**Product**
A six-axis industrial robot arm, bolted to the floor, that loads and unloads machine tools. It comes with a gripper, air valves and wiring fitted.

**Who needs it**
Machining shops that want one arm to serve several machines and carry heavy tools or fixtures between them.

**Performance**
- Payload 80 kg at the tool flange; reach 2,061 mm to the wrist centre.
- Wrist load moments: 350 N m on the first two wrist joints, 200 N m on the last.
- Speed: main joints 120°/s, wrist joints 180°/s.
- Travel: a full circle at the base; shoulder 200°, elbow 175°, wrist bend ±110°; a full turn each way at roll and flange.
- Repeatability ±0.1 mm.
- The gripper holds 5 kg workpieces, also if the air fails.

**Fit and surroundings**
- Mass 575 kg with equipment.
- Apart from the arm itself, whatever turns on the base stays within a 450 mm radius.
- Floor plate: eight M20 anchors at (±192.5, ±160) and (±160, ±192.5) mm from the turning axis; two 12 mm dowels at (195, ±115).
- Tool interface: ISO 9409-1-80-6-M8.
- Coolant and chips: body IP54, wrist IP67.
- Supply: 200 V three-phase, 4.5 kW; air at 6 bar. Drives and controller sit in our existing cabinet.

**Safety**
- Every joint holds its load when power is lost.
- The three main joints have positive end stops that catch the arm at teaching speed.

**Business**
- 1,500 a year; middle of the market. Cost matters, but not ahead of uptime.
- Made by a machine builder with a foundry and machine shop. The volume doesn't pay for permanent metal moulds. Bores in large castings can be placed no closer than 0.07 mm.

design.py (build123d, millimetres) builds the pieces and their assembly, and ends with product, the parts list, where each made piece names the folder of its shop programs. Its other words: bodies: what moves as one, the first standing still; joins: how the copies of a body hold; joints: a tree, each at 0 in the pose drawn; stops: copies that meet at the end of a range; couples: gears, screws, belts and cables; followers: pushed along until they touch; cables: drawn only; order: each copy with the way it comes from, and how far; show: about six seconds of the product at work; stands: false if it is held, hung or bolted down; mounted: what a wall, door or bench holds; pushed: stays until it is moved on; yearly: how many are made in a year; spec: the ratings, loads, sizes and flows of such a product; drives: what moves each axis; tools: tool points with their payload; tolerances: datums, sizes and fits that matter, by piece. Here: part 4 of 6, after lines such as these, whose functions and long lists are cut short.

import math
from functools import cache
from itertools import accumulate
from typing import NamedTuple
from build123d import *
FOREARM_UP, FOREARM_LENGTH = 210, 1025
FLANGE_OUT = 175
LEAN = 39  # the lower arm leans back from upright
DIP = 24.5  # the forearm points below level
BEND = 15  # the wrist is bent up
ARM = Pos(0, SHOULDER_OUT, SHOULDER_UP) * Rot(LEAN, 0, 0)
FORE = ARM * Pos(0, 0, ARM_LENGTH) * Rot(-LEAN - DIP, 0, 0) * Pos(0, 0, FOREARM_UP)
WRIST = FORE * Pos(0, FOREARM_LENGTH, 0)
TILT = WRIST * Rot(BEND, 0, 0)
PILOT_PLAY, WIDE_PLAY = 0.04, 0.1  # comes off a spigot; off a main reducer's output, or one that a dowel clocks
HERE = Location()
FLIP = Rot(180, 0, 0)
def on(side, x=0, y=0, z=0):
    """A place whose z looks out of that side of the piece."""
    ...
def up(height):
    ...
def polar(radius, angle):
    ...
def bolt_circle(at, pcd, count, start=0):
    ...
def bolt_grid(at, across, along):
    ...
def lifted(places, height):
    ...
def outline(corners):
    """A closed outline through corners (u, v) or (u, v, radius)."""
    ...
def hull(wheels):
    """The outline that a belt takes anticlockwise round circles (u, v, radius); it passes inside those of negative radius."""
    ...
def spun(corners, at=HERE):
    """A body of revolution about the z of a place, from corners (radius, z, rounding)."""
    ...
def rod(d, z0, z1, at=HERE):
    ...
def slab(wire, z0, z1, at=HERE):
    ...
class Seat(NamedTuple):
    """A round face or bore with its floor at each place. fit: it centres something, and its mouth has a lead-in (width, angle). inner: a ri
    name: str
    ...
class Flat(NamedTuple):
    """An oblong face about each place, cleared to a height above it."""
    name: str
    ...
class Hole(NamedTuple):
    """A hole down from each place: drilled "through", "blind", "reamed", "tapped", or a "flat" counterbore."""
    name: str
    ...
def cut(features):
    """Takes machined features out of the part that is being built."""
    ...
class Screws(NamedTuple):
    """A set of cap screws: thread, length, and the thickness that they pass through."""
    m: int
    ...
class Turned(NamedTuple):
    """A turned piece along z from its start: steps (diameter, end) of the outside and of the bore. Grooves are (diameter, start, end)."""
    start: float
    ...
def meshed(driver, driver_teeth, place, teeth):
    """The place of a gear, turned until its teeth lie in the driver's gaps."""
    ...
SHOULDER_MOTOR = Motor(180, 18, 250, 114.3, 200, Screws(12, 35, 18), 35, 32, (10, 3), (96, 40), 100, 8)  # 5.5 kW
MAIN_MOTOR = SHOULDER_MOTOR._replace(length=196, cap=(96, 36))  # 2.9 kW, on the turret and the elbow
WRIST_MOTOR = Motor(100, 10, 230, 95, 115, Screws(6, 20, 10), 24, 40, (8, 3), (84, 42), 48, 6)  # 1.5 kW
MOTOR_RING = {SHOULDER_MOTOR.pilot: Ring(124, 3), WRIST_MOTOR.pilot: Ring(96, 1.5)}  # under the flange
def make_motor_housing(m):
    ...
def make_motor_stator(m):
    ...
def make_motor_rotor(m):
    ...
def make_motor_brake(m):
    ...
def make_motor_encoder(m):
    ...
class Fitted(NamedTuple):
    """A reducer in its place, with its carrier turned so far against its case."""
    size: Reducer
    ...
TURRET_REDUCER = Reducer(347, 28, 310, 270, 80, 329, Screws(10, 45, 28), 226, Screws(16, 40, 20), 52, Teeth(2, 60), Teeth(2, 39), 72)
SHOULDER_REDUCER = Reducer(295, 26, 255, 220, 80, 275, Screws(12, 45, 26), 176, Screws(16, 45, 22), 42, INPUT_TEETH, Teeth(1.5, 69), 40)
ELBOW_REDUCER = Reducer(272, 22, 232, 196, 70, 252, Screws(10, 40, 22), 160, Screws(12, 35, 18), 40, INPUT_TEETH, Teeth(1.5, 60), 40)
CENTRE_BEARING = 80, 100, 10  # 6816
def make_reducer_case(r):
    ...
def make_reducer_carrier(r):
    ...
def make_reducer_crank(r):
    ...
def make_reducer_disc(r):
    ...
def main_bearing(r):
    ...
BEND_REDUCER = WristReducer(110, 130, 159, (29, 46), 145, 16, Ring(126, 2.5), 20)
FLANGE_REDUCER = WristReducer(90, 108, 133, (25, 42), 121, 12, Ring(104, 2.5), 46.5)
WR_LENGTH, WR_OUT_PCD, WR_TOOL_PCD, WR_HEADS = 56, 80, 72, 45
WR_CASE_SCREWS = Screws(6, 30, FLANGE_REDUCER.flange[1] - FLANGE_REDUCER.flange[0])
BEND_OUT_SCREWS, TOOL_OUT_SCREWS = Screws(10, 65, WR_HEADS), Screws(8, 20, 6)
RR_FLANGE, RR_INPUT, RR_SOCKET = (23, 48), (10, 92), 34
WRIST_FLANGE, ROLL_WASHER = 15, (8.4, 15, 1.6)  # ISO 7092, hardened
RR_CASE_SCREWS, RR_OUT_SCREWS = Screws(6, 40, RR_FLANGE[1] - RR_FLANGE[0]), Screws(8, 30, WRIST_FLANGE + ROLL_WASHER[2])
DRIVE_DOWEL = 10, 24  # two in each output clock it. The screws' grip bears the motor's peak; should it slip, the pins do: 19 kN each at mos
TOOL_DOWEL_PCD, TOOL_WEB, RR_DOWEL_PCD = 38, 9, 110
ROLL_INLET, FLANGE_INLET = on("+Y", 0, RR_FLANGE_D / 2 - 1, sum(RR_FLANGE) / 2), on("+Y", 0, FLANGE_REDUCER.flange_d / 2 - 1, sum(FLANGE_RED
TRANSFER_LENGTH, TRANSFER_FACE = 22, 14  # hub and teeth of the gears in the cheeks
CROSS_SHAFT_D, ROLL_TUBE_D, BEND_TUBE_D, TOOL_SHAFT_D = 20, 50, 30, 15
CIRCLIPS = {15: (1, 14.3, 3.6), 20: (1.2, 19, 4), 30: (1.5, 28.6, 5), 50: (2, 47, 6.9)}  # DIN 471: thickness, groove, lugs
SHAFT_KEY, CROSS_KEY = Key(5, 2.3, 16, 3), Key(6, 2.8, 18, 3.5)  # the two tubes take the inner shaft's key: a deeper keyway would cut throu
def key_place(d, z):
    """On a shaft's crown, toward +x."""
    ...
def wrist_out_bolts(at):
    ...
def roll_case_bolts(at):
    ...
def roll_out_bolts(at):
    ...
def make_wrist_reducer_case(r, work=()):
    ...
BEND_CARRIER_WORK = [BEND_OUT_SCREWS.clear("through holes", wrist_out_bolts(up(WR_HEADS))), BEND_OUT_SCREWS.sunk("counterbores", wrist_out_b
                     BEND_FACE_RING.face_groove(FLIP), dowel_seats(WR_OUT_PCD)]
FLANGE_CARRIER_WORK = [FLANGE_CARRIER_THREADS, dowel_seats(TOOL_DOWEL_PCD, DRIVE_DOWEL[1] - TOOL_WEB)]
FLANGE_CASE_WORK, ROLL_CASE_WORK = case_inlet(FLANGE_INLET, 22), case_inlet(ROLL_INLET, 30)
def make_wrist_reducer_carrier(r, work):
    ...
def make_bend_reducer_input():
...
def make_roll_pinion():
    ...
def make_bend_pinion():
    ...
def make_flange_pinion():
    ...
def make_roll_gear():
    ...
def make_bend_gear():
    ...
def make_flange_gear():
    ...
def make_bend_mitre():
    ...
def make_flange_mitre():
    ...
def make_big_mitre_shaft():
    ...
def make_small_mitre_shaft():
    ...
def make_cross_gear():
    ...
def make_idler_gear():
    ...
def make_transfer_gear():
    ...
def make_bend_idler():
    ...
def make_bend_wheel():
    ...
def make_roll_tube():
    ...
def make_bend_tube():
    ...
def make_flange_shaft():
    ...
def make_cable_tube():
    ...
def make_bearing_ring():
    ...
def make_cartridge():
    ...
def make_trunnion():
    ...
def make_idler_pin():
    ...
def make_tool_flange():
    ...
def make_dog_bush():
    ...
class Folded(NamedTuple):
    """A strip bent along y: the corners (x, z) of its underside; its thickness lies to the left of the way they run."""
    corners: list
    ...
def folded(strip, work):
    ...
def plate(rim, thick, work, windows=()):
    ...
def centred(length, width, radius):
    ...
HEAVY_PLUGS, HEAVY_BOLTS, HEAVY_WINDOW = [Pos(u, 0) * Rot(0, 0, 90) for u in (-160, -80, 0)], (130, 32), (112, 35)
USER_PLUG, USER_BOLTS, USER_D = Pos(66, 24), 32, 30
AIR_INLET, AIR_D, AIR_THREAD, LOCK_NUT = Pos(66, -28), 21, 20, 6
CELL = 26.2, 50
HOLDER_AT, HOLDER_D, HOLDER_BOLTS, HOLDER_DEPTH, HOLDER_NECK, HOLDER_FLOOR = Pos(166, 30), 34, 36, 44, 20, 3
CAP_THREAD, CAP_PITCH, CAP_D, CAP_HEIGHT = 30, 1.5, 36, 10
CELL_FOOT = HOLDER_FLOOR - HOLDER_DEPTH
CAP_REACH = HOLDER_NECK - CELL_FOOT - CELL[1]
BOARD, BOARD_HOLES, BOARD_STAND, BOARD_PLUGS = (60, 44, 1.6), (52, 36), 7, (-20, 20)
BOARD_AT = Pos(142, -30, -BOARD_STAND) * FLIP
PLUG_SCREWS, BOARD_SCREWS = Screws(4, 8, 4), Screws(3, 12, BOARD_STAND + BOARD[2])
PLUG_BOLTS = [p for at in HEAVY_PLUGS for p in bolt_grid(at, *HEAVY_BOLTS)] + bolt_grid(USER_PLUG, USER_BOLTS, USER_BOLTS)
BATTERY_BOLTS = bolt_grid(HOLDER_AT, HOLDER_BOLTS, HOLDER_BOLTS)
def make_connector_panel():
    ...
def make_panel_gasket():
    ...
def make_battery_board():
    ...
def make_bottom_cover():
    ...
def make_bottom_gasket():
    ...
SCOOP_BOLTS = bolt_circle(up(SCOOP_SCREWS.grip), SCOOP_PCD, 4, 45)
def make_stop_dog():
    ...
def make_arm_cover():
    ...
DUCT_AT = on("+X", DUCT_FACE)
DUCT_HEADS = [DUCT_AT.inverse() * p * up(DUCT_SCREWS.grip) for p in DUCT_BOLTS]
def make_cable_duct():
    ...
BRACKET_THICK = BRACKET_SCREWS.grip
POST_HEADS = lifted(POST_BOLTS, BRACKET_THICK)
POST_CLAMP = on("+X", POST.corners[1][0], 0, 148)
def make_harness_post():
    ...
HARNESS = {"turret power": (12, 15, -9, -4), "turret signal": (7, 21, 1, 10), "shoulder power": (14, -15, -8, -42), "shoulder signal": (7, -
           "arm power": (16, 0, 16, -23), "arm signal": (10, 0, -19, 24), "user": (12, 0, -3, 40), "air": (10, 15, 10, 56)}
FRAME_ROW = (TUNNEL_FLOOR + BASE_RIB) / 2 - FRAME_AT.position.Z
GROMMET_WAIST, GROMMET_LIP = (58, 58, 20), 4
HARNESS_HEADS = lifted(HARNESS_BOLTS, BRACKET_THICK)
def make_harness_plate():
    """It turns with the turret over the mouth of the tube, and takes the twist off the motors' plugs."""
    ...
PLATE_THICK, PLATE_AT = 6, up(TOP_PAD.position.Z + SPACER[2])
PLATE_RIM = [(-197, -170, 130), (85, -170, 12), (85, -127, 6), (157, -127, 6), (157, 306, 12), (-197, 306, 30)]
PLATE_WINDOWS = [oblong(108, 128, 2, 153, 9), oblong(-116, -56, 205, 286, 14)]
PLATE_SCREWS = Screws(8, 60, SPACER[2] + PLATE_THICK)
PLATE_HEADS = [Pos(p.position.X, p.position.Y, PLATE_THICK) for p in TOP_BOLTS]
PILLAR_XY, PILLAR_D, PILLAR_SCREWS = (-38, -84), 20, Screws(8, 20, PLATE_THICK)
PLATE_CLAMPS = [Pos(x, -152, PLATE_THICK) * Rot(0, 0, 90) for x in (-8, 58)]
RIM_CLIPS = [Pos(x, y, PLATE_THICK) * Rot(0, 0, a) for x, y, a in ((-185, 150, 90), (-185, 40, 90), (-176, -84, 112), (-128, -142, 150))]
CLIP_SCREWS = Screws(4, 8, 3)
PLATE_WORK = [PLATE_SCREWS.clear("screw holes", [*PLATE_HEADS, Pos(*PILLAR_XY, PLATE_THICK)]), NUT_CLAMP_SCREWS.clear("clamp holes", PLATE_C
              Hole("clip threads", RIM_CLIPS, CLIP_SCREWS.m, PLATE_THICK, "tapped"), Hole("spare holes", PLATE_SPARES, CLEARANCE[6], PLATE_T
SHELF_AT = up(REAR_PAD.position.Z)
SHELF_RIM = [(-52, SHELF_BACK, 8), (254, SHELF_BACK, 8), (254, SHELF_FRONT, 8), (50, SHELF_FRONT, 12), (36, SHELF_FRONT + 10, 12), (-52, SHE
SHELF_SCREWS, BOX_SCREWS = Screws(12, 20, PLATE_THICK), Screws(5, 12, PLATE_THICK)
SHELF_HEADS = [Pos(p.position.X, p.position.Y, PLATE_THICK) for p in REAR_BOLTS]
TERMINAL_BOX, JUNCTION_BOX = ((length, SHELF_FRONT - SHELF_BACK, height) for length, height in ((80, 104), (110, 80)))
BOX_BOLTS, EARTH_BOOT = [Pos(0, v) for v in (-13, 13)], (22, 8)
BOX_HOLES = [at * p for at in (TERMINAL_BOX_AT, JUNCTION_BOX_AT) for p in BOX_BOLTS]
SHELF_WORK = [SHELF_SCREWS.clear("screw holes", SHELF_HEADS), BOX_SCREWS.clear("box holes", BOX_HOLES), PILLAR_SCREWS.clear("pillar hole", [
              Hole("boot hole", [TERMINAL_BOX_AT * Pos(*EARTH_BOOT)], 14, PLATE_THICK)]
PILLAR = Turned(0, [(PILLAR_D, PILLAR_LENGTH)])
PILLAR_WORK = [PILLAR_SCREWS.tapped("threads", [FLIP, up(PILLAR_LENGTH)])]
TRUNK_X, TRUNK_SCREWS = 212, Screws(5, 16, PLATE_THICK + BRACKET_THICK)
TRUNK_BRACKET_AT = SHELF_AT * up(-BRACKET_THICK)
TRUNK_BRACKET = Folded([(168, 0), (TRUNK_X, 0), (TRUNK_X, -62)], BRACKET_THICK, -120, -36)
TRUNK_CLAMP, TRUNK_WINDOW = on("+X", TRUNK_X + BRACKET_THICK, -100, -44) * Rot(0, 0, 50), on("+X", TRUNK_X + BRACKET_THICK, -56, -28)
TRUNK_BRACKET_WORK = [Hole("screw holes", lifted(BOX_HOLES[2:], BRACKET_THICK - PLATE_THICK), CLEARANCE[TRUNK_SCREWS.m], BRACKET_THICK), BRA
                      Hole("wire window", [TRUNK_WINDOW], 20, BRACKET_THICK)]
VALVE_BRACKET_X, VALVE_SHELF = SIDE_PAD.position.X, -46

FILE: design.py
VALVE_BRACKET = Folded([(-256, VALVE_SHELF), (VALVE_BRACKET_X, VALVE_SHELF), (VALVE_BRACKET_X, 110)], BRACKET_THICK, 104, 452)
VALVE_UNIT, VALVE_UNIT_AT = (52, 116, 136), Pos(-214, 168, VALVE_SHELF + BRACKET_THICK)
REGULATOR, REGULATOR_AT = (50, 64, 112), Pos(-215, 332, VALVE_SHELF + BRACKET_THICK)
VALVE_SCREWS = Screws(5, 12, BRACKET_THICK)
VALVE_BOLTS = [Pos(0, v) for v in (-20, 20)]
VALVE_HOLES = [at * p for at in (VALVE_UNIT_AT, REGULATOR_AT) for p in VALVE_BOLTS]
VALVE_CLAMP = Pos(-226, 436, VALVE_SHELF + BRACKET_THICK) * Rot(0, 0, 90)
VALVE_BRACKET_WORK = [BRACKET_SCREWS.clear("screw holes", lifted(SIDE_BOLTS, BRACKET_THICK)), VALVE_SCREWS.clear("valve holes", VALVE_HOLES),
                      BRACKET_SCREWS.clear("clamp hole", [VALVE_CLAMP]), Hole("hose windows", [on("-X", VALVE_BRACKET_X - BRACKET_THICK, y, 76) for y in (266, 404)], 40, BRACKET_THICK)]


def make_equipment_plate():
    return plate(outline(PLATE_RIM), PLATE_THICK, PLATE_WORK, PLATE_WINDOWS)


def make_box_shelf():
    return plate(outline(SHELF_RIM), PLATE_THICK, SHELF_WORK)


def make_pillar():
    return turned(PILLAR, PILLAR_WORK)


def make_trunk_bracket():
    return folded(TRUNK_BRACKET, TRUNK_BRACKET_WORK)


def make_valve_bracket():
    return folded(VALVE_BRACKET, VALVE_BRACKET_WORK)


# ================================================================ gripper, in the frame of the tool flange
TOOL = TILT * on("+Y", y=FLANGE_OUT)
ADAPTER_THICK, ADAPTER_R, ADAPTER_REACH, ADAPTER_RECESS = 16, 62, 152, 4

ADAPTER_SCREWS, GRIPPER_SCREWS, FINGER_SCREWS = Screws(8, 20, 7), Screws(8, 70, 56), Screws(6, 16, 7)
GRIPPER = 124, 60, 66  # across the jaws, thick, high
GRIPPER_AT = Location(Plane((ADAPTER_REACH - GRIPPER[2], 0, ADAPTER_THICK + GRIPPER[1] / 2), (0, 1, 0), (1, 0, 0)))
GRIPPER_BOLTS = bolt_grid(on("+Y", 0, GRIPPER_SCREWS.grip - GRIPPER[1] / 2, 24), 70, 24)
GRIPPER_PORTS = [on("-Z", u, 12) for u in (-20, 20)]
JAW, JAW_SUNK, STROKE = (40, 26, 22), 16, 13
JAW_BOLTS = [Pos(u, 0) for u in (1, 14)]
JAWS_AT = [Rot(0, 0, a) * Pos(4 + STROKE + JAW[0] / 2, 0, GRIPPER[2] - JAW_SUNK) for a in (0, 180)]  # open
FINGER = [(-JAW[0] / 2, -4, 1), (24, -4, 1), (24, 14, 2), (-9, 14, 4), (-12, 70, 2), (-JAW[0] / 2, 70, 2)]
FINGER_WIDTH, FINGER_FOOT = 40, 14
ADAPTER_CLAMP = on("-Y", 108, -ADAPTER_R, (ADAPTER_THICK - ADAPTER_RECESS) / 2) * Rot(0, 0, 90)
ADAPTER_WORK = [CLAMP_SCREWS.tapped("clamp thread", [ADAPTER_CLAMP]), Seat("flange recess", [FLIP], TOOL_PILOT + WIDE_PLAY, ADAPTER_RECESS, True), Hole("dowel hole", [p * FLIP for p in TOOL_DOWELS[1:]], 8, 9, "reamed"),
                ADAPTER_SCREWS.clear("flange holes", lifted(TOOL_BOLTS, ADAPTER_SCREWS.grip)), ADAPTER_SCREWS.sunk("counterbores", lifted(TOOL_BOLTS, ADAPTER_SCREWS.grip), ADAPTER_THICK - ADAPTER_SCREWS.grip),
                Hole("gripper threads", [GRIPPER_AT * p * up(-GRIPPER_SCREWS.grip) for p in GRIPPER_BOLTS], GRIPPER_SCREWS.m, ADAPTER_THICK + ADAPTER_RECESS, "tapped")]
FINGER_WORK = [Flat("jaw slot", [FLIP], JAW[0] + 40, JAW[1] + 0.2, 5), FINGER_SCREWS.clear("screw holes", lifted(JAW_BOLTS, FINGER_SCREWS.grip)),
               FINGER_SCREWS.sunk("counterbores", lifted(JAW_BOLTS, FINGER_SCREWS.grip), FINGER_FOOT - FINGER_SCREWS.grip)]


def adapter_outline():
    return hull([(ADAPTER_REACH - 10, ADAPTER_R - 10, 10), (0, 0, ADAPTER_R), (ADAPTER_REACH - 10, 10 - ADAPTER_R, 10)])


def make_gripper_adapter():
    with BuildPart() as adapter:
        extrude(up(-ADAPTER_RECESS) * Face(adapter_outline()), ADAPTER_THICK + ADAPTER_RECESS, dir=(0, 0, 1))
        cut(ADAPTER_WORK)
    return adapter.part


def make_finger():
    with BuildPart() as finger:
        extrude(Plane.XZ * Face(outline(FINGER)), FINGER_WIDTH / 2, both=True)
        cut(FINGER_WORK)
    return finger.part


def make_gripper_body():
    with BuildPart() as body:
        extrude(Face(centred(*GRIPPER[:2], 4)), GRIPPER[2], dir=(0, 0, 1))
        add([at * Pos(-STROKE / 2) * slab(centred(JAW[0] + STROKE, JAW[1] + 0.1, 0), 0, JAW_SUNK) for at in JAWS_AT], mode=Mode.SUBTRACT)
        add([rod(12, -1, 14, at) for at in GRIPPER_PORTS])  # push-in fittings with pilot check valves: the jaws keep their grip if the air fails
        cut([GRIPPER_SCREWS.clear("screw holes", GRIPPER_BOLTS), GRIPPER_SCREWS.sunk("counterbores", GRIPPER_BOLTS, GRIPPER[1] - GRIPPER_SCREWS.grip)])
    return body.part


JAW_THREADS = FINGER_SCREWS.tapped("finger threads", lifted(JAW_BOLTS, JAW[2]))


def make_gripper_jaw():
    with BuildPart() as jaw:
        extrude(Face(centred(*JAW[:2], 0)), JAW[2], dir=(0, 0, 1))
        cut([JAW_THREADS])
    return jaw.part


# ================================================================ bought fittings
CONDUIT_D, CLAMP_RISE = 40, 38
GLAND, BOOT_WALL = 20, 4  # how far a cable gland or a moulded boot stands out; what a boot adds round its cable
GLAND_NUT = {12: 15, 20: 23}  # by thread; they grip 3 to 6.5 and 7 to 13
# The terminal box is part of the harness: in it the arm's two cables are spliced by crimps to the eight leads of its motors, and potted. It has no terminal or gland to tighten. Each boot: place and cable
TERMINAL_BOOTS = [*((on("-X", -TERMINAL_BOX[0] / 2, v, z), d) for z, sizes in ((26, (12, 10)), (50, (7, 7)), (74, (10, 7))) for v, d in zip((-11, 11), sizes)),
                  *((on("+Y", u, TERMINAL_BOX[1] / 2, z), d) for u, z, d in ((-22, 58, 10), (2, 56, 7), (-8, 80, 10), (20, 76, 16))), (on("-Z", *EARTH_BOOT), 4)]
JUNCTION_GLANDS = [(on("+X", JUNCTION_BOX[0] / 2, 0, 42), 20), (on("+Y", 8, JUNCTION_BOX[1] / 2, 46), 20), (on("+Y", -34, JUNCTION_BOX[1] / 2, 54), 12)]
BOX_THREADS = BOX_SCREWS.tapped("foot threads", [p * FLIP for p in BOX_BOLTS])
VALVE_THREADS = VALVE_SCREWS.tapped("foot threads", [p * FLIP for p in VALVE_BOLTS])
AIR_PORT, AIR_PITCH = 9.7, 0.907  # G 1/8
VALVE_PORTS = [on("-X", -VALVE_UNIT[0] / 2, v, z) for v in (40, 13, -13, -40) for z in (12, 28)]  # the first valve works the gripper; the outlets of the three spare ones are plugged
SPARE_PORTS = Hole("spare ports", VALVE_PORTS[2:], AIR_PORT, 10, "tapped", AIR_PITCH)


@cache
def make_conduit_clamp():
    """A snap-in holder; the conduit runs along x."""
    half = CONDUIT_D / 2 + 6
    with BuildPart() as clamp:
        with BuildSketch(Plane.YZ):
            add(Face(outline([(-13, 0), (13, 0), (half, 22, 10), (half, CLAMP_RISE + 14, 4), (-half, CLAMP_RISE + 14, 4), (-half, 22, 10)])))
            with Locations((0, CLAMP_RISE)):
                Circle(CONDUIT_D / 2 + 0.5, mode=Mode.SUBTRACT)
        extrude(amount=11, both=True)
        cut([CLAMP_SCREWS.clear("screw hole", [up(CLAMP_SCREWS.grip)]), CLAMP_SCREWS.sunk("counterbore", [up(CLAMP_SCREWS.grip)], 14)])
    return clamp.part


@cache
def make_cable_clip():
    with BuildPart() as clip:
        extrude(Plane.YZ * Face(outline([(-8, 0), (14, 0), (14, 13, 1), (11, 13), (11, 3), (-5, 3), (-5, 13), (-8, 13, 1)])), 6, both=True)
        cut([CLIP_SCREWS.clear("screw hole", [up(CLIP_SCREWS.grip)])])
    return clip.part


def make_box(size, glands=(), boots=()):
    """A box with a lid, and glands or boots for its cables."""
    length, width, height = size
    with BuildPart() as box:
        extrude(Face(centred(length, width, 5)), height, dir=(0, 0, 1))
        fillet(box.faces().sort_by(Axis.Z)[-1].edges(), 3)
        add(slab(centred(length + 2, width + 2, 5), height - 14, height - 13).cut(slab(centred(length - 2, width - 2, 4), 0, height)), mode=Mode.SUBTRACT)
        for at, thread in glands:
            r = GLAND_NUT[thread] / 2
            add([slab(outline([polar(r * 1.15, 60 * k) for k in range(6)]), -1, 4, at), spun([(0, 4), (r - 0.5, 4), (r - 0.5, GLAND, 3), (0, GLAND)], at)])
        for at, d in boots:
            add(spun([(0, -1), (d / 2 + BOOT_WALL, -1), (d / 2 + BOOT_WALL, 6), (d / 2 + 1, GLAND), (0, GLAND)], at))
        cut([BOX_THREADS])
    return box.part


def make_valve_unit():
    length, width, height = VALVE_UNIT
    with BuildPart() as unit:
        extrude(Face(centred(length, width, 3)), 40, dir=(0, 0, 1))
        with Locations(up(40)), GridLocations(0, 27, 1, 4):
            Box(length - 10, 25, height - 40, align=(Align.CENTER, Align.CENTER, Align.MIN))
        add([rod(12, -1, 14, at) for at in VALVE_PORTS[:2]])
        cut([VALVE_THREADS, SPARE_PORTS])
    return unit.part


def make_air_regulator():
    length, width, height = REGULATOR
    with BuildPart() as unit:
        extrude(Face(centred(length, width, 6)), 62, dir=(0, 0, 1))
        add(spun([(0, 61), (20, 61), (17, 84), (14, 84), (14, height, 3), (0, height)]))
        add(spun([(0, -1), (8, -1), (8, 5), (21, 5, 2), (21, 22, 2), (0, 22)], on("-X", -length / 2, 0, 36)))  # the gauge
        cut([VALVE_THREADS])
    return unit.part


def make_heavy_plug(poles):
    length, width = HEAVY_WINDOW
    with BuildPart() as plug:
        extrude(Face(centred(HEAVY_BOLTS[0] + 10, width + 8, 4)), PLUG_SCREWS.grip, dir=(0, 0, 1))
        add([slab(centred(length + 8, width + 8, 4), 0, 29), slab(centred(length - 4, width - 2, 3), -14, 0)])
        with Locations(up(22)), GridLocations(length - 40, width + 14, 2, 2):
            Box(34, 7, 12)  # the cheeks of its two levers
        add(slab(centred(length - 2, width - 1, 2), 14, 29), mode=Mode.SUBTRACT)
        for u, columns, rows, pitch, pin in poles:
            with Locations((u, 0, 14)), GridLocations(pitch, pitch, columns, rows):
                Cylinder(pin / 2, 10, align=(Align.CENTER, Align.CENTER, Align.MIN))
        cut([PLUG_SCREWS.clear("screw holes", bolt_grid(up(PLUG_SCREWS.grip), *HEAVY_BOLTS))])
    return plug.part


def make_user_plug():
    with BuildPart() as plug:
        extrude(Face(centred(USER_BOLTS + 10, USER_BOLTS + 10, 4)), PLUG_SCREWS.grip, dir=(0, 0, 1))
        revolve(Turned(-16, [(USER_D - 1, 0), (USER_D + 4, 22)], [(0, 8), (USER_D - 2, 22)]).section(), Axis.Z)
        cut([PLUG_SCREWS.clear("screw holes", bolt_grid(up(PLUG_SCREWS.grip), USER_BOLTS, USER_BOLTS))])
    return plug.part


def make_air_inlet():
    """A bulkhead union, Rc 3/8 outside."""
    with BuildPart() as union:
        with BuildSketch():
            RegularPolygon(13, 6, major_radius=False)
        extrude(amount=16)
        add([rod(AIR_THREAD, -14, 0), rod(16, -24, -14)])
        add([rod(15, 4, 16), rod(10, -24, 4)], mode=Mode.SUBTRACT)
    return union.part


HOLDER_THREAD = Hole("cap thread", [up(HOLDER_NECK)], CAP_THREAD, CAP_REACH + 2.5, "flat", CAP_PITCH)


def make_battery_holder():
    with BuildPart() as holder:
        extrude(Face(centred(HOLDER_BOLTS + 10, HOLDER_BOLTS + 10, 4)), PLUG_SCREWS.grip, dir=(0, 0, 1))
        revolve(Turned(-HOLDER_DEPTH, [(HOLDER_D - 1, 0), (CAP_D, HOLDER_NECK)]).section(), Axis.Z)
        cut([Seat("cell room", [up(CELL_FOOT)], CELL[0] + 0.8, HOLDER_NECK - CELL_FOOT), HOLDER_THREAD, PLUG_SCREWS.clear("screw holes", bolt_grid(up(PLUG_SCREWS.grip), HOLDER_BOLTS, HOLDER_BOLTS))])
    return holder.part


def make_battery_cap():
    with BuildPart() as cap:
        revolve(Turned(-CAP_REACH, [(CAP_THREAD, 0), (CAP_D, CAP_HEIGHT)]).section(), Axis.Z)
        add(slab(centred(CAP_D - 12, 2.5, 0), CAP_HEIGHT - 3, CAP_HEIGHT), mode=Mode.SUBTRACT)  # for a coin
    return cap.part


def make_battery_pack():
    d, length = CELL
    with BuildPart() as cell:
        revolve(Turned(0, [(d, length - 1.5), (7.5, length)]).section(), Axis.Z)
    return cell.part


def make_cable_frame():
    """A split frame with a foam gasket, whose inserts grip each cable."""
    with BuildPart() as frame:
        extrude(Face(centred(*FRAME[:2], 6)), FRAME[2], dir=(0, 0, 1))
        add([rod(d, 0, FRAME[2], Pos(slot, FRAME_ROW)) for d, _, _, slot in HARNESS.values()], mode=Mode.SUBTRACT)
        cut([FRAME_SCREWS.clear("screw holes", lifted(FRAME_BOLTS, FRAME[2]))])
    return frame.part


def make_harness_grommet():
    length, width, corner = GROMMET_WAIST
    with BuildPart() as grommet:
        add(slab(centred(*GROMMET_WAIST), 0, BRACKET_THICK))
        add([slab(centred(length + 4, width + 4, corner + 2), z, z + GROMMET_LIP) for z in (-GROMMET_LIP, BRACKET_THICK)])
        add([rod(d, -GROMMET_LIP, BRACKET_THICK + GROMMET_LIP, Pos(x, y)) for d, x, y, _ in HARNESS.values()], mode=Mode.SUBTRACT)
    return grommet.part


def make_tube_grommet():
    """It is pushed into the lower mouth of the cable tube."""
    r = TUBE_BORE / 2
    with BuildPart() as grommet:
        add(spun([(r - 2.5, -5, 3), (r + 5, -5, 2), (r + 5, 0), (r + 0.4, 0), (r + 0.4, 12), (r - 1, 15), (r - 2.5, 15)]))
    return grommet.part


EARTH_WASHER = 6.4, 11, EARTH_SCREWS.grip / 2  # DIN 6798 A, as it is pressed flat
EARTH_RING, EARTH_BARREL_D, EARTH_SLEEVE = (6.4, 12, 1), 5.6, (6.7, 13, 26.5)  # a crimp terminal for M6 and 6 mm2; its sleeve's diameter, from, to
EARTH_BARREL = on("+X", z=EARTH_BARREL_D / 2)


@cache
def make_earth_terminal():
    hole, ring, thick = EARTH_RING
    with BuildPart() as terminal:
        with BuildSketch():
            Circle(ring / 2)
            Rectangle(EARTH_SLEEVE[1] - 0.2, 0.85 * EARTH_BARREL_D, align=(Align.MIN, Align.CENTER))
            Circle(hole / 2, mode=Mode.SUBTRACT)
        extrude(amount=thick)
        add(EARTH_BARREL * up(EARTH_SLEEVE[1] - 0.8) * make_washer(EARTH_BARREL_D - 2 * thick, EARTH_BARREL_D, 6.2))
    return terminal.part


@cache
def make_earth_sleeve():
    d, start, end = EARTH_SLEEVE
    with BuildPart() as sleeve:
        add(spun([(EARTH_BARREL_D / 2 + 0.03, start), (d / 2, start), (d / 2, end, 0.2), (EARTH_BARREL_D / 2 + 0.03, end)], EARTH_BARREL))
    return sleeve.part


# ================================================================ where the pieces sit
def clip_places(at, d, clips):
    return [at * up(z - CIRCLIPS[d][0] * (way < 0)) for z, way in clips]


def motor_ring(at, m):
    return MOTOR_RING[m.pilot].in_face(at)


TURRET_UNIT = Fitted(TURRET_REDUCER, TURRET_REDUCER_AT, 0)
SHOULDER_UNIT = Fitted(SHOULDER_REDUCER, SHOULDER_REDUCER_AT, LEAN)
ELBOW_UNIT = Fitted(ELBOW_REDUCER, FORE * ELBOW_REDUCER_AT, LEAN + DIP)
MAIN_UNITS = {"Turret": TURRET_UNIT, "Shoulder": SHOULDER_UNIT, "Elbow": ELBOW_UNIT}
SLEEVE_AT = TURRET_UNIT.input(HERE)
CENTRE_GEAR_AT = SLEEVE_AT * up(CENTRE_GEAR_FOOT)
CENTRE_BEARINGS_AT = [up(SLEEVE_FOOT), up(CENTRE_BEARING_TOP - CENTRE_BEARING[2])]
ALONG = FORE * on("+Y")  # the axis of the three shafts
MAIN_MOTORS_AT = [TURRET_MOTOR_AT, FORE * ELBOW_MOTOR_AT]
REAR_MOTORS_AT = [FORE * at for at in WRIST_MOTORS_AT.values()]
MAIN_ROTORS_AT = [meshed(SLEEVE_AT, CENTRE_TEETH, TURRET_MOTOR_AT, TURRET_PINION_TEETH), ELBOW_UNIT.input(MAIN_MOTORS_AT[1])]
SHOULDER_ROTOR_AT = SHOULDER_UNIT.input(SHOULDER_MOTOR_AT)
REAR_ROTORS_AT = [meshed(ALONG, pair[1], at, pair[0]) for at, pair in zip(REAR_MOTORS_AT, FIRST_PAIRS)]
BEND_MITRE_AT, FLANGE_MITRE_AT = ALONG * up(APEX) * FLIP, ALONG * up(APEX)
ROLL_UNIT_AT, BEND_UNIT_AT, FLANGE_UNIT_AT = FORE * ROLL_REDUCER_AT, WRIST * BEND_REDUCER_AT * Rot(0, 0, BEND), TILT * FLANGE_REDUCER_AT
ROLL_INPUT_AT = ALONG * up(FOREARM_LENGTH - WRIST_BACK) * FLIP

# The two trains in the cheeks, right (bend) and left (flange), each turned into mesh from the forearm onward
CROSS_SHAFTS_AT = [meshed(BEND_MITRE_AT, BIG_MITRE.teeth, WRIST * on("+X", y=-CROSS_BACK), BIG_MITRE.teeth), meshed(FLANGE_MITRE_AT, SMALL_MITRE.teeth, WRIST * on("-X", y=-CROSS_BACK), SMALL_MITRE.teeth)]
CROSS_GEARS_AT = [at * up(hub) for at, hub in zip(CROSS_SHAFTS_AT, (RIGHT_HUB, LEFT_HUB))]
IDLER_GEARS_AT = [meshed(gear_at, CROSS_TEETH, WRIST * at, teeth) for gear_at, at, teeth in zip(CROSS_GEARS_AT, IDLERS_AT, IDLER_TEETH)]
AXIS_SHAFTS_AT = [meshed(gear_at, idler, WRIST * on(side), wheel) for gear_at, side, idler, wheel in zip(IDLER_GEARS_AT, ("+X", "-X"), IDLER_TEETH, TRANSFER_TEETH)]
TRANSFER_GEARS_AT = [at * up(hub) for at, hub in zip(AXIS_SHAFTS_AT, (RIGHT_HUB, LEFT_HUB))]
TOOL_SHAFT_AT = meshed(AXIS_SHAFTS_AT[1], SMALL_MITRE.teeth, TILT * on("+Y"), SMALL_MITRE.teeth)
TRUNNION_AT = TILT * on("-X", -BEVEL_SHOULDER)
PAIRS_AT = [at * up(z) for at in (WRIST * CARTRIDGES_AT[0], WRIST * CARTRIDGES_AT[1], TRUNNION_AT) for z in BEARING_PAIR]
IDLER_BEARINGS_AT = [WRIST * at * up(IDLER_BEARING[0]) for at in IDLERS_AT]
SLIM_BEARINGS_AT = [ALONG * up(BEND_TUBE_BACK), ALONG * up(BEND_TUBE_FRONT - BEARINGS["6802"][2])]
LARGE_BEARINGS_AT = [*CENTRE_BEARINGS_AT, WRIST * SUPPORT_AT * up(SUPPORT_SHOULDER)]
KEYS_AT = {"Key": [ALONG * p for keys in (ROLL_KEYS, BEND_KEYS, FLANGE_KEYS) for p in keys.places],
           "Cross key": [at * key_place(CROSS_SHAFT_D, TRANSFER_LENGTH / 2) for at in (*CROSS_GEARS_AT, *TRANSFER_GEARS_AT, TOOL_SHAFT_AT * up(LEFT_HUB))]}
SHAFT_ENDS_AT = [*lifted(CROSS_GEARS_AT + TRANSFER_GEARS_AT[1:], TRANSFER_LENGTH), TOOL_SHAFT_AT * up(TILT_CLIP)]
SHIMS_AT = lifted([*PAIRS_AT[::2], TOOL_SHAFT_AT * up(BEVEL_SHOULDER)], -SHIM[2]) + SHAFT_ENDS_AT
DRIVE_DOWELS_AT = [*bolt_circle(ROLL_UNIT_AT * up(-DRIVE_DOWEL[1] / 2), RR_DOWEL_PCD, 2), *bolt_circle(BEND_UNIT_AT * up(-DRIVE_DOWEL[1] / 2), WR_OUT_PCD, 2), *bolt_circle(FLANGE_UNIT_AT * up(-TOOL_WEB), TOOL_DOWEL_PCD, 2)]
COVERS_AT = [WRIST * on("+X", RIGHT_FACE), WRIST * on("-X", LEFT_FACE)]
COVER_PORTS = [at * up(GASKET) * cover_work(r, way)[1].places[0] for at, r, way in zip(COVERS_AT, (RIGHT_R, LEFT_R), (1, -1))]
GREASE_PAIRS = [TURRET_GREASE, SHOULDER_GREASE, [FORE * p for p in ELBOW_GREASE], [FORE * p for p in GEARBOX_GREASE], COVER_PORTS]
NIPPLES_AT = [*(pair[0] for pair in GREASE_PAIRS), ROLL_UNIT_AT * ROLL_INLET, FLANGE_UNIT_AT * FLANGE_INLET]
BLANKED_AT = [ARM * DRUM_STUD, *TURRET_PORTS.places]
SUMP_PLUG_AT, *OUTLETS_AT = lifted([BASE_OUTLET, FORE * FOREARM_AT * FOREARM_OUTLET, TILT * TILT_OUTLET, ARM * DRUM_PORT], -1.5)
ELBOW_BUFFERS_AT = [FORE * p for p in ELBOW_BUFFERS]
AIR_PLUGS_AT = lifted([FORE * VALVE_UNIT_AT * p for p in SPARE_PORTS.places], -0.5)
EARTHS_AT = [EARTH_AT, ARM * ARM_EARTH]
EARTH_TERMINALS_AT = [at * up(EARTH_WASHER[2]) * Rot(0, 0, 90) for at in EARTHS_AT]
PANEL_BACK = PANEL_AT * up(GASKET)
PANEL_FRONT = PANEL_BACK * up(PANEL[2])
CLAMPS_AT = [*LEDGE_CLAMPS, POST_AT * POST_CLAMP, ARM * ARM_CLAMP * Rot(0, 0, 90), *(FORE * PLATE_AT * p for p in PLATE_CLAMPS), FORE * VALVE_CLAMP, TOOL * ADAPTER_CLAMP,
             ARM * DUCT_CLAMP * Rot(0, 0, 90), FORE * TRUNK_BRACKET_AT * TRUNK_CLAMP]
CLAMP_NUTS_AT = [CLAMPS_AT[k] * up(-thick) * FLIP for k, thick in ((2, BRACKET_THICK), (4, PLATE_THICK), (5, PLATE_THICK), (6, BRACKET_THICK), (9, BRACKET_THICK))]
CLIPS_AT = [FORE * PLATE_AT * p for p in RIM_CLIPS]
FINGERS_AT = [TOOL * GRIPPER_AT * at * up(JAW[2]) for at in JAWS_AT]

# Each set of screws, all of class 12.9: its size, the body that it rides on, and where its heads bear
FASTENINGS = {
    "Base screw": (TURRET_REDUCER.out_screws, "base", TURRET_UNIT.out_heads),
    "Tube screw": (TUBE_SCREWS, "base", TUBE_BOLTS),
    "Dog screw": (DOG_SCREWS, "base", lifted([DOG_AT], DOG_HEAD)),
    "Dog buffer screw": (DOG_BUFFER.screws, "base", DOG_BUFFER.heads(DOG_BUFFERS)),
    "Bottom screw": (BOTTOM_SCREWS, "base", lifted([BOTTOM_AT * p for p in BOTTOM_BOLTS], BOTTOM_SCREWS.grip)),
    "Frame screw": (FRAME_SCREWS, "base", lifted([FRAME_AT * p for p in FRAME_BOLTS], FRAME_SCREWS.grip)),
    "Earth screw": (EARTH_SCREWS, "base", lifted([EARTH_AT], EARTH_SCREWS.grip)),
    "Panel screw": (PANEL_SCREWS, "base", [PANEL_FRONT * p for p in PANEL_BOLTS]),
    "Plug screw": (PLUG_SCREWS, "base", lifted([PANEL_FRONT * p for p in PLUG_BOLTS], PLUG_SCREWS.grip)),
    "Battery screw": (PLUG_SCREWS, "base", lifted([PANEL_FRONT * p for p in BATTERY_BOLTS], PLUG_SCREWS.grip)),
    "Board screw": (BOARD_SCREWS, "base", bolt_grid(PANEL_BACK * BOARD_AT * up(BOARD[2]), *BOARD_HOLES)),
    "Centre gear screw": (CENTRE_GEAR_SCREWS, "centre gear", [CENTRE_GEAR_AT * p for p in CENTRE_GEAR_BOLTS]),
    "Turret case screw": (TURRET_REDUCER.case_screws, "turret", TURRET_UNIT.case_heads),
    "Turret motor screw": (TURRET_MOTOR_SCREWS, "turret", MAIN_MOTOR.bolts(TURRET_MOTOR_AT * FLIP * up(MAIN_MOTOR.flange))),
    "Turret pinion screw": (TURRET_PINION_SCREWS, "turret rotor", [TURRET_MOTOR_AT * up(MAIN_MOTOR.shaft_length + TURRET_PINION_SCREWS.grip)]),
    "Shoulder case screw": (SHOULDER_REDUCER.case_screws, "turret", SHOULDER_UNIT.case_heads),
    "Shoulder motor screw": (SHOULDER_MOTOR.screws, "turret", SHOULDER_MOTOR.bolts(SHOULDER_MOTOR_AT * FLIP * up(SHOULDER_MOTOR.flange))),
    "Shoulder gear screw": (INPUT_GEAR_SCREWS, "shoulder rotor", [SHOULDER_MOTOR_AT * up(SHOULDER_MOTOR.shaft_length + INPUT_GEAR_SCREWS.grip)]),
    "Shoulder buffer screw": (SHOULDER_BUFFER.screws, "turret", SHOULDER_BUFFER.heads(SHOULDER_BUFFERS)),
    "Harness plate screw": (BRACKET_SCREWS, "turret", [HARNESS_PLATE_AT * p for p in HARNESS_HEADS]),
    "Post screw": (BRACKET_SCREWS, "turret", [POST_AT * p for p in POST_HEADS]),
    "Ledge clamp screw": (CLAMP_SCREWS, "turret", lifted(CLAMPS_AT[:2], CLAMP_SCREWS.grip)),
    "Post clamp screw": (NUT_CLAMP_SCREWS, "turret", lifted(CLAMPS_AT[2:3], CLAMP_SCREWS.grip)),
    "Shoulder screw": (SHOULDER_REDUCER.out_screws, "lower arm", SHOULDER_UNIT.out_heads),
    "Elbow screw": (ELBOW_REDUCER.out_screws, "lower arm", ELBOW_UNIT.out_heads),
    "Arm cover screw": (SCOOP_SCREWS, "lower arm", [ARM * SCOOP_AT * p for p in SCOOP_BOLTS]),

    "Duct screw": (DUCT_SCREWS, "lower arm", [ARM * DUCT_AT * p for p in DUCT_HEADS]),
    "Arm clamp screw": (CLAMP_SCREWS, "lower arm", lifted([CLAMPS_AT[3], CLAMPS_AT[8]], CLAMP_SCREWS.grip)),
    "Arm earth screw": (EARTH_SCREWS, "lower arm", lifted(EARTHS_AT[1:], EARTH_SCREWS.grip)),
    "Elbow case screw": (ELBOW_REDUCER.case_screws, "upper arm", ELBOW_UNIT.case_heads),
    "Elbow motor screw": (MAIN_MOTOR.screws, "upper arm", MAIN_MOTOR.bolts(MAIN_MOTORS_AT[1] * FLIP * up(MAIN_MOTOR.flange))),
    "Elbow gear screw": (INPUT_GEAR_SCREWS, "elbow rotor", [MAIN_MOTORS_AT[1] * up(MAIN_MOTOR.shaft_length + INPUT_GEAR_SCREWS.grip)]),
    "Elbow buffer screw": (ELBOW_BUFFER.screws, "upper arm", ELBOW_BUFFER.heads(ELBOW_BUFFERS_AT)),
    "Wrist motor screw": (WRIST_MOTOR.screws, "upper arm", [p for at in REAR_MOTORS_AT for p in WRIST_MOTOR.bolts(at * FLIP * up(WRIST_MOTOR.flange))]),
    **{f"{axis.title()} pinion screw": (WRIST_PINION_SCREWS, f"{axis} rotor", [at * up(WRIST_MOTOR.shaft_length + WRIST_PINION_SCREWS.grip)]) for axis, at in zip(WRIST_MOTORS_AT, REAR_MOTORS_AT)},
    "Forearm screw": (FOREARM_SCREWS, "upper arm", lifted([FORE * p for p in FOREARM_BOLTS], FOREARM_SCREWS.grip)),
    "Roll case screw": (RR_CASE_SCREWS, "upper arm", roll_case_bolts(ROLL_UNIT_AT * up(RR_FLANGE[0]) * FLIP)),
    "Plate screw": (PLATE_SCREWS, "upper arm", [FORE * PLATE_AT * p for p in PLATE_HEADS]),
    "Pillar screw": (PILLAR_SCREWS, "upper arm", [FORE * SHELF_AT * Pos(*PILLAR_XY) * FLIP, FORE * PLATE_AT * Pos(*PILLAR_XY, PLATE_THICK)]),
    "Plate clamp screw": (NUT_CLAMP_SCREWS, "upper arm", lifted(CLAMPS_AT[4:6], CLAMP_SCREWS.grip)),
    "Clip screw": (CLIP_SCREWS, "upper arm", lifted(CLIPS_AT, CLIP_SCREWS.grip)),
    "Shelf screw": (SHELF_SCREWS, "upper arm", [FORE * SHELF_AT * p for p in SHELF_HEADS]),
    "Box screw": (BOX_SCREWS, "upper arm", lifted([FORE * SHELF_AT * p * FLIP for p in BOX_HOLES[:2]], BOX_SCREWS.grip)),
    "Trunk bracket screw": (TRUNK_SCREWS, "upper arm", lifted([FORE * SHELF_AT * p * FLIP for p in BOX_HOLES[2:]], TRUNK_SCREWS.grip)),
    "Trunk clamp screw": (NUT_CLAMP_SCREWS, "upper arm", lifted(CLAMPS_AT[9:], CLAMP_SCREWS.grip)),
    "Bracket screw": (BRACKET_SCREWS, "upper arm", lifted([FORE * p for p in SIDE_BOLTS], BRACKET_THICK)),
    "Valve screw": (VALVE_SCREWS, "upper arm", lifted([FORE * p * FLIP for p in VALVE_HOLES], BRACKET_THICK)),
    "Valve clamp screw": (NUT_CLAMP_SCREWS, "upper arm", lifted(CLAMPS_AT[6:7], CLAMP_SCREWS.grip)),
    "Roll screw": (RR_OUT_SCREWS, "wrist", roll_out_bolts(WRIST * WRIST_FLANGE_AT * up(ROLL_WASHER[2]))),
    "Cartridge screw": (CARTRIDGE_SCREWS, "wrist", [WRIST * at * p for at in CARTRIDGES_AT for p in CARTRIDGE_BOLTS]),
    "Idler screw": (IDLER_SCREWS, "wrist", lifted(IDLER_BEARINGS_AT, BEARINGS["6002"][2] + IDLER_WASHER[2])),
    "Bend case screw": (WR_CASE_SCREWS, "wrist", BEND_REDUCER.case_bolts(WRIST * BEND_REDUCER_AT * up(BEND_REDUCER.flange[1]))),
    "Right cover screw": (COVER_SCREWS, "wrist", lifted([COVERS_AT[0] * p for p in cover_bolts(RIGHT_R, 1)], COVER_SCREWS.grip)),
    "Left cover screw": (COVER_SCREWS, "wrist", lifted([COVERS_AT[1] * p for p in cover_bolts(LEFT_R, -1)], COVER_SCREWS.grip)),
    "Bend screw": (BEND_OUT_SCREWS, "tilt", wrist_out_bolts(BEND_UNIT_AT * up(WR_HEADS))),
    "Trunnion screw": (TRUNNION_SCREWS, "tilt", [TRUNNION_AT * p for p in TRUNNION_BOLTS]),
    "Flange case screw": (WR_CASE_SCREWS, "tilt", FLANGE_REDUCER.case_bolts(FLANGE_UNIT_AT * up(FLANGE_REDUCER.flange[0]) * FLIP)),
    "Flange screw": (TOOL_OUT_SCREWS, "tool", [TOOL * p for p in CARRIER_BOLTS]),
    "Adapter screw": (ADAPTER_SCREWS, "tool", lifted([TOOL * p for p in TOOL_BOLTS], ADAPTER_SCREWS.grip)),
    "Tool clamp screw": (CLAMP_SCREWS, "tool", lifted(CLAMPS_AT[7:8], CLAMP_SCREWS.grip)),
    "Gripper screw": (GRIPPER_SCREWS, "tool", [TOOL * GRIPPER_AT * p for p in GRIPPER_BOLTS]),
    "Upper finger screw": (FINGER_SCREWS, "upper jaw", lifted([FINGERS_AT[0] * p for p in JAW_BOLTS], FINGER_SCREWS.grip)),
    "Lower finger screw": (FINGER_SCREWS, "lower jaw", lifted([FINGERS_AT[1] * p for p in JAW_BOLTS], FINGER_SCREWS.grip)),
}


ALWAYS_LOCKED = ("Dog screw", "Dog buffer screw", "Shoulder buffer screw", "Elbow buffer screw", "Frame screw", "Centre gear screw", "Turret pinion screw", "Roll screw", "Shoulder gear screw", "Elbow gear screw",
                 "Idler screw", "Bend screw", "Bend case screw", "Trunnion screw", "Trunk bracket screw")


def full_name(name):
    """Screws that clamp under two diameters, clamp plastic, hold a stop, or work among the gears are set with thread lock; the others have a lock nut, a toothed washer, or stretch enough."""
    size = FASTENINGS[name][0] if name in FASTENINGS else None
    return name + ", thread lock" * bool(size and size != NUT_CLAMP_SCREWS and size is not EARTH_SCREWS and (size.grip < 2 * size.m or name in ALWAYS_LOCKED))


def cap_screw(name):
    return make_cap_screw(*FASTENINGS[name][0][:2])


def heads(name):
    return FASTENINGS[name][2]


if __name__ == "__main__":
    crank_1, crank_2, crank_3 = (make_reducer_crank(unit.size) for unit in MAIN_UNITS.values())
    disc_1, disc_2, disc_3 = (make_reducer_disc(unit.size) for unit in MAIN_UNITS.values())
    main_stator, main_rotor, main_brake, main_encoder = (make(MAIN_MOTOR) for make in (make_motor_stator, make_motor_rotor, make_motor_brake, make_motor_encoder))
    rear_stator, rear_rotor, rear_brake, rear_encoder = (make(WRIST_MOTOR) for make in (make_motor_stator, make_motor_rotor, make_motor_brake, make_motor_encoder))
    input_gear, small_mitre_shaft, cross_gear = make_input_gear(), make_small_mitre_shaft(), make_cross_gear()
    cartridge, idler_pin, finger, jaw = make_cartridge(), make_idler_pin(), make_finger(), make_gripper_jaw()
    large_inner, large_outer = make_grooved_inner_ring(), make_filled_outer_ring()
    assembly = Compound(children=[
        HERE * make_base(),  # Base-1
        HERE * make_turret(),  # Turret-1
        ARM * make_lower_arm(),  # Lower arm-1
        FORE * make_elbow_housing(),  # Elbow housing-1
        FORE * FOREARM_AT * make_forearm(),  # Forearm-1
        WRIST * make_wrist_body(),  # Wrist body-1
        TILT * make_tilting_housing(),  # Tilting housing-1
        TOOL * make_tool_flange(),  # Tool flange-1
        HERE * make_cable_tube(),  # Cable tube-1
        DOG_AT * up(0.5) * Rot(0, 0, -DOG_SWING) * make_stop_dog(),  # Stop dog-1
        DOG_AT * make_dog_bush(),  # Dog bush-1
        BOTTOM_AT * make_bottom_gasket(),  # Bottom gasket-1
        BOTTOM_AT * up(GASKET) * make_bottom_cover(),  # Bottom cover-1
        PANEL_AT * make_panel_gasket(),  # Panel gasket-1
        PANEL_BACK * make_connector_panel(),  # Connector panel-1
        PANEL_BACK * BOARD_AT * make_battery_board(),  # Battery board-1
        CENTRE_GEAR_AT * make_centre_gear(),  # Centre gear-1
        MAIN_ROTORS_AT[0] * make_turret_pinion(),  # Turret pinion-1
        *[place * input_gear for place in (SHOULDER_ROTOR_AT, MAIN_ROTORS_AT[1])],  # Input gear
        POST_AT * make_harness_post(),  # Harness post-1
        HARNESS_PLATE_AT * make_harness_plate(),  # Harness plate-1
        ARM * SCOOP_AT * make_arm_cover(),  # Arm cover-1
        ARM * DUCT_AT * make_cable_duct(),  # Cable duct-1
        REAR_ROTORS_AT[0] * make_roll_pinion(),  # Roll pinion-1
        REAR_ROTORS_AT[1] * make_bend_pinion(),  # Bend pinion-1
        REAR_ROTORS_AT[2] * make_flange_pinion(),  # Flange pinion-1
        ALONG * make_roll_gear(),  # Roll gear-1
        ALONG * make_bend_gear(),  # Bend gear-1
        ALONG * make_flange_gear(),  # Flange gear-1
        ALONG * make_roll_tube(),  # Roll tube-1
        ALONG * make_bend_tube(),  # Bend tube-1
        ALONG * make_flange_shaft(),  # Flange shaft-1
        BEND_MITRE_AT * make_bearing_ring(),  # Bearing ring-1
        BEND_MITRE_AT * make_bend_mitre(),  # Bend mitre-1
        FLANGE_MITRE_AT * make_flange_mitre(),  # Flange mitre-1
        CROSS_SHAFTS_AT[0] * make_big_mitre_shaft(),  # Big mitre shaft-1
        *[place * small_mitre_shaft for place in (CROSS_SHAFTS_AT[1], AXIS_SHAFTS_AT[1], TOOL_SHAFT_AT)],  # Small mitre shaft
        *[WRIST * place * cartridge for place in CARTRIDGES_AT],  # Cartridge
        *[place * cross_gear for place in CROSS_GEARS_AT],  # Cross gear
        IDLER_GEARS_AT[0] * make_bend_idler(),  # Bend idler-1
        IDLER_GEARS_AT[1] * make_idler_gear(),  # Idler gear-1
        *[WRIST * place * idler_pin for place in IDLERS_AT],  # Idler pin
        TRANSFER_GEARS_AT[0] * make_bend_wheel(),  # Bend wheel-1
        TRANSFER_GEARS_AT[1] * make_transfer_gear(),  # Transfer gear-1
        TRUNNION_AT * make_trunnion(),  # Trunnion-1
        COVERS_AT[0] * make_right_gasket(),  # Right gasket-1
        COVERS_AT[1] * make_left_gasket(),  # Left gasket-1
        COVERS_AT[0] * up(GASKET) * make_right_cover(),  # Right cover-1
        COVERS_AT[1] * up(GASKET) * make_left_cover(),  # Left cover-1
        FORE * PLATE_AT * make_equipment_plate(),  # Equipment plate-1
        FORE * SHELF_AT * make_box_shelf(),  # Box shelf-1
        FORE * TRUNK_BRACKET_AT * make_trunk_bracket(),  # Trunk bracket-1
        FORE * SHELF_AT * Pos(*PILLAR_XY, PLATE_THICK) * make_pillar(),  # Pillar-1
        FORE * make_valve_bracket(),  # Valve bracket-1
        TOOL * make_gripper_adapter(),  # Gripper adapter-1
        *[place * finger for place in FINGERS_AT],  # Finger

        *[place * make_motor_housing(MAIN_MOTOR) for place in MAIN_MOTORS_AT],  # Main motor housing
        *[place * main_stator for place in MAIN_MOTORS_AT],  # Main stator
        *[place * main_rotor for place in MAIN_ROTORS_AT],  # Main rotor
        *[place * main_brake for place in MAIN_MOTORS_AT],  # Main brake
        *[place * main_encoder for place in MAIN_MOTORS_AT],  # Main encoder
        SHOULDER_MOTOR_AT * make_motor_housing(SHOULDER_MOTOR),  # Shoulder motor housing-1
        SHOULDER_MOTOR_AT * make_motor_stator(SHOULDER_MOTOR),  # Shoulder stator-1
        SHOULDER_ROTOR_AT * make_motor_rotor(SHOULDER_MOTOR),  # Shoulder rotor-1
        SHOULDER_MOTOR_AT * make_motor_brake(SHOULDER_MOTOR),  # Shoulder brake-1
        SHOULDER_MOTOR_AT * make_motor_encoder(SHOULDER_MOTOR),  # Shoulder encoder-1
        *[place * make_motor_housing(WRIST_MOTOR) for place in REAR_MOTORS_AT],  # Wrist motor housing
        *[place * rear_stator for place in REAR_MOTORS_AT],  # Wrist stator
        *[place * rear_rotor for place in REAR_ROTORS_AT],  # Wrist rotor
        *[place * rear_brake for place in REAR_MOTORS_AT],  # Wrist brake
        *[place * rear_encoder for place in REAR_MOTORS_AT],  # Wrist encoder

        TURRET_UNIT.case * make_reducer_case(TURRET_REDUCER),  # Turret reducer case-1
        TURRET_UNIT.carrier * make_reducer_carrier(TURRET_REDUCER),  # Turret reducer carrier-1
        *[place * crank_1 for place in TURRET_UNIT.cranks],  # Turret reducer crank
        *[place * disc_1 for place in TURRET_UNIT.discs],  # Turret reducer disc
        *[place * make_inner_ring(*main_bearing(TURRET_REDUCER)) for place in TURRET_UNIT.bearings],  # Turret reducer inner ring
        *[place * make_outer_ring(*main_bearing(TURRET_REDUCER)) for place in TURRET_UNIT.bearings],  # Turret reducer outer ring
        SLEEVE_AT * make_input_sleeve(),  # Turret reducer sleeve-1
        SHOULDER_UNIT.case * make_reducer_case(SHOULDER_REDUCER),  # Shoulder reducer case-1
        SHOULDER_UNIT.carrier * make_reducer_carrier(SHOULDER_REDUCER),  # Shoulder reducer carrier-1
        *[place * crank_2 for place in SHOULDER_UNIT.cranks],  # Shoulder reducer crank
        *[place * disc_2 for place in SHOULDER_UNIT.discs],  # Shoulder reducer disc
        *[place * make_inner_ring(*main_bearing(SHOULDER_REDUCER)) for place in SHOULDER_UNIT.bearings],  # Shoulder reducer inner ring
        *[place * make_outer_ring(*main_bearing(SHOULDER_REDUCER)) for place in SHOULDER_UNIT.bearings],  # Shoulder reducer outer ring
        ELBOW_UNIT.case * make_reducer_case(ELBOW_REDUCER),  # Elbow reducer case-1
        ELBOW_UNIT.carrier * make_reducer_carrier(ELBOW_REDUCER),  # Elbow reducer carrier-1
        *[place * crank_3 for place in ELBOW_UNIT.cranks],  # Elbow reducer crank
        *[place * disc_3 for place in ELBOW_UNIT.discs],  # Elbow reducer disc
        *[place * make_inner_ring(*main_bearing(ELBOW_REDUCER)) for place in ELBOW_UNIT.bearings],  # Elbow reducer inner ring
        *[place * make_outer_ring(*main_bearing(ELBOW_REDUCER)) for place in ELBOW_UNIT.bearings],  # Elbow reducer outer ring
        ROLL_UNIT_AT * make_roll_reducer_case(),  # Roll reducer case-1
        ROLL_UNIT_AT * make_roll_reducer_carrier(),  # Roll reducer carrier-1
        ROLL_INPUT_AT * make_roll_reducer_input(),  # Roll reducer input-1
        WRIST * BEND_REDUCER_AT * make_wrist_reducer_case(BEND_REDUCER),  # Bend reducer case-1
        BEND_UNIT_AT * make_wrist_reducer_carrier(BEND_REDUCER, BEND_CARRIER_WORK),  # Bend reducer carrier-1
        AXIS_SHAFTS_AT[0] * up(BEND_OUT_FACE) * make_bend_reducer_input(),  # Bend reducer input-1
        FLANGE_UNIT_AT * make_wrist_reducer_case(FLANGE_REDUCER, FLANGE_CASE_WORK),  # Flange reducer case-1
        FLANGE_UNIT_AT * make_wrist_reducer_carrier(FLANGE_REDUCER, FLANGE_CARRIER_WORK),  # Flange reducer carrier-1
        TOOL_SHAFT_AT * up(FLANGE_OUT - TOOL_FLANGE_THICK) * FLIP * make_flange_reducer_input(),  # Flange reducer input-1

        *[place * large_inner for place in LARGE_BEARINGS_AT],  # 6816 inner ring
        *[place * large_outer for place in LARGE_BEARINGS_AT],  # 6816 outer ring
        ALONG * up(ROLL_BEARING_BACK) * make_inner_ring(*BEARINGS["6010"]),  # 6010 inner ring-1
        ALONG * up(ROLL_BEARING_BACK) * make_outer_ring(*BEARINGS["6010"]),  # 6010 outer ring-1
        ALONG * up(ROLL_TUBE_BACK) * make_inner_ring(*BEARINGS["6806"]),  # 6806 inner ring-1
        ALONG * up(ROLL_TUBE_BACK) * make_outer_ring(*BEARINGS["6806"]),  # 6806 outer ring-1
        BEND_MITRE_AT * up(RING_BEARING[0]) * make_inner_ring(*BEARINGS["6006"]),  # 6006 inner ring-1
        BEND_MITRE_AT * up(RING_BEARING[0]) * make_outer_ring(*BEARINGS["6006"]),  # 6006 outer ring-1
        *[place * make_inner_ring(*BEARINGS["6802"]) for place in SLIM_BEARINGS_AT],  # 6802 inner ring
        *[place * make_outer_ring(*BEARINGS["6802"]) for place in SLIM_BEARINGS_AT],  # 6802 outer ring
        *[place * make_inner_ring(*BEARINGS["6004"]) for place in PAIRS_AT],  # 6004 inner ring
        *[place * make_outer_ring(*BEARINGS["6004"]) for place in PAIRS_AT],  # 6004 outer ring
        *[place * make_inner_ring(*BEARINGS["6002"]) for place in IDLER_BEARINGS_AT],  # 6002 inner ring
        *[place * make_outer_ring(*BEARINGS["6002"]) for place in IDLER_BEARINGS_AT],  # 6002 outer ring
        TOOL_SHAFT_AT * up(BEVEL_SHOULDER) * make_inner_ring(*BEARINGS["6304"]),  # 6304 inner ring-1
        TOOL_SHAFT_AT * up(BEVEL_SHOULDER) * make_outer_ring(*BEARINGS["6304"]),  # 6304 outer ring-1
        ALONG * up(APEX + TIP_BEARING[0]) * make_inner_ring(*BEARINGS["6901"]),  # 6901 inner ring-1
        ALONG * up(APEX + TIP_BEARING[0]) * make_outer_ring(*BEARINGS["6901"]),  # 6901 outer ring-1
        *[place * make_key(SHAFT_KEY) for place in KEYS_AT["Key"]],  # Key
        *[place * make_key(CROSS_KEY) for place in KEYS_AT["Cross key"]],  # Cross key
        *[place * make_washer(*SHIM) for place in SHIMS_AT],  # Shim
        ALONG * up(ROLL_BEARING_BACK + BEARINGS["6010"][2]) * make_washer(*SUPPORT_WASHER),  # Support washer-1
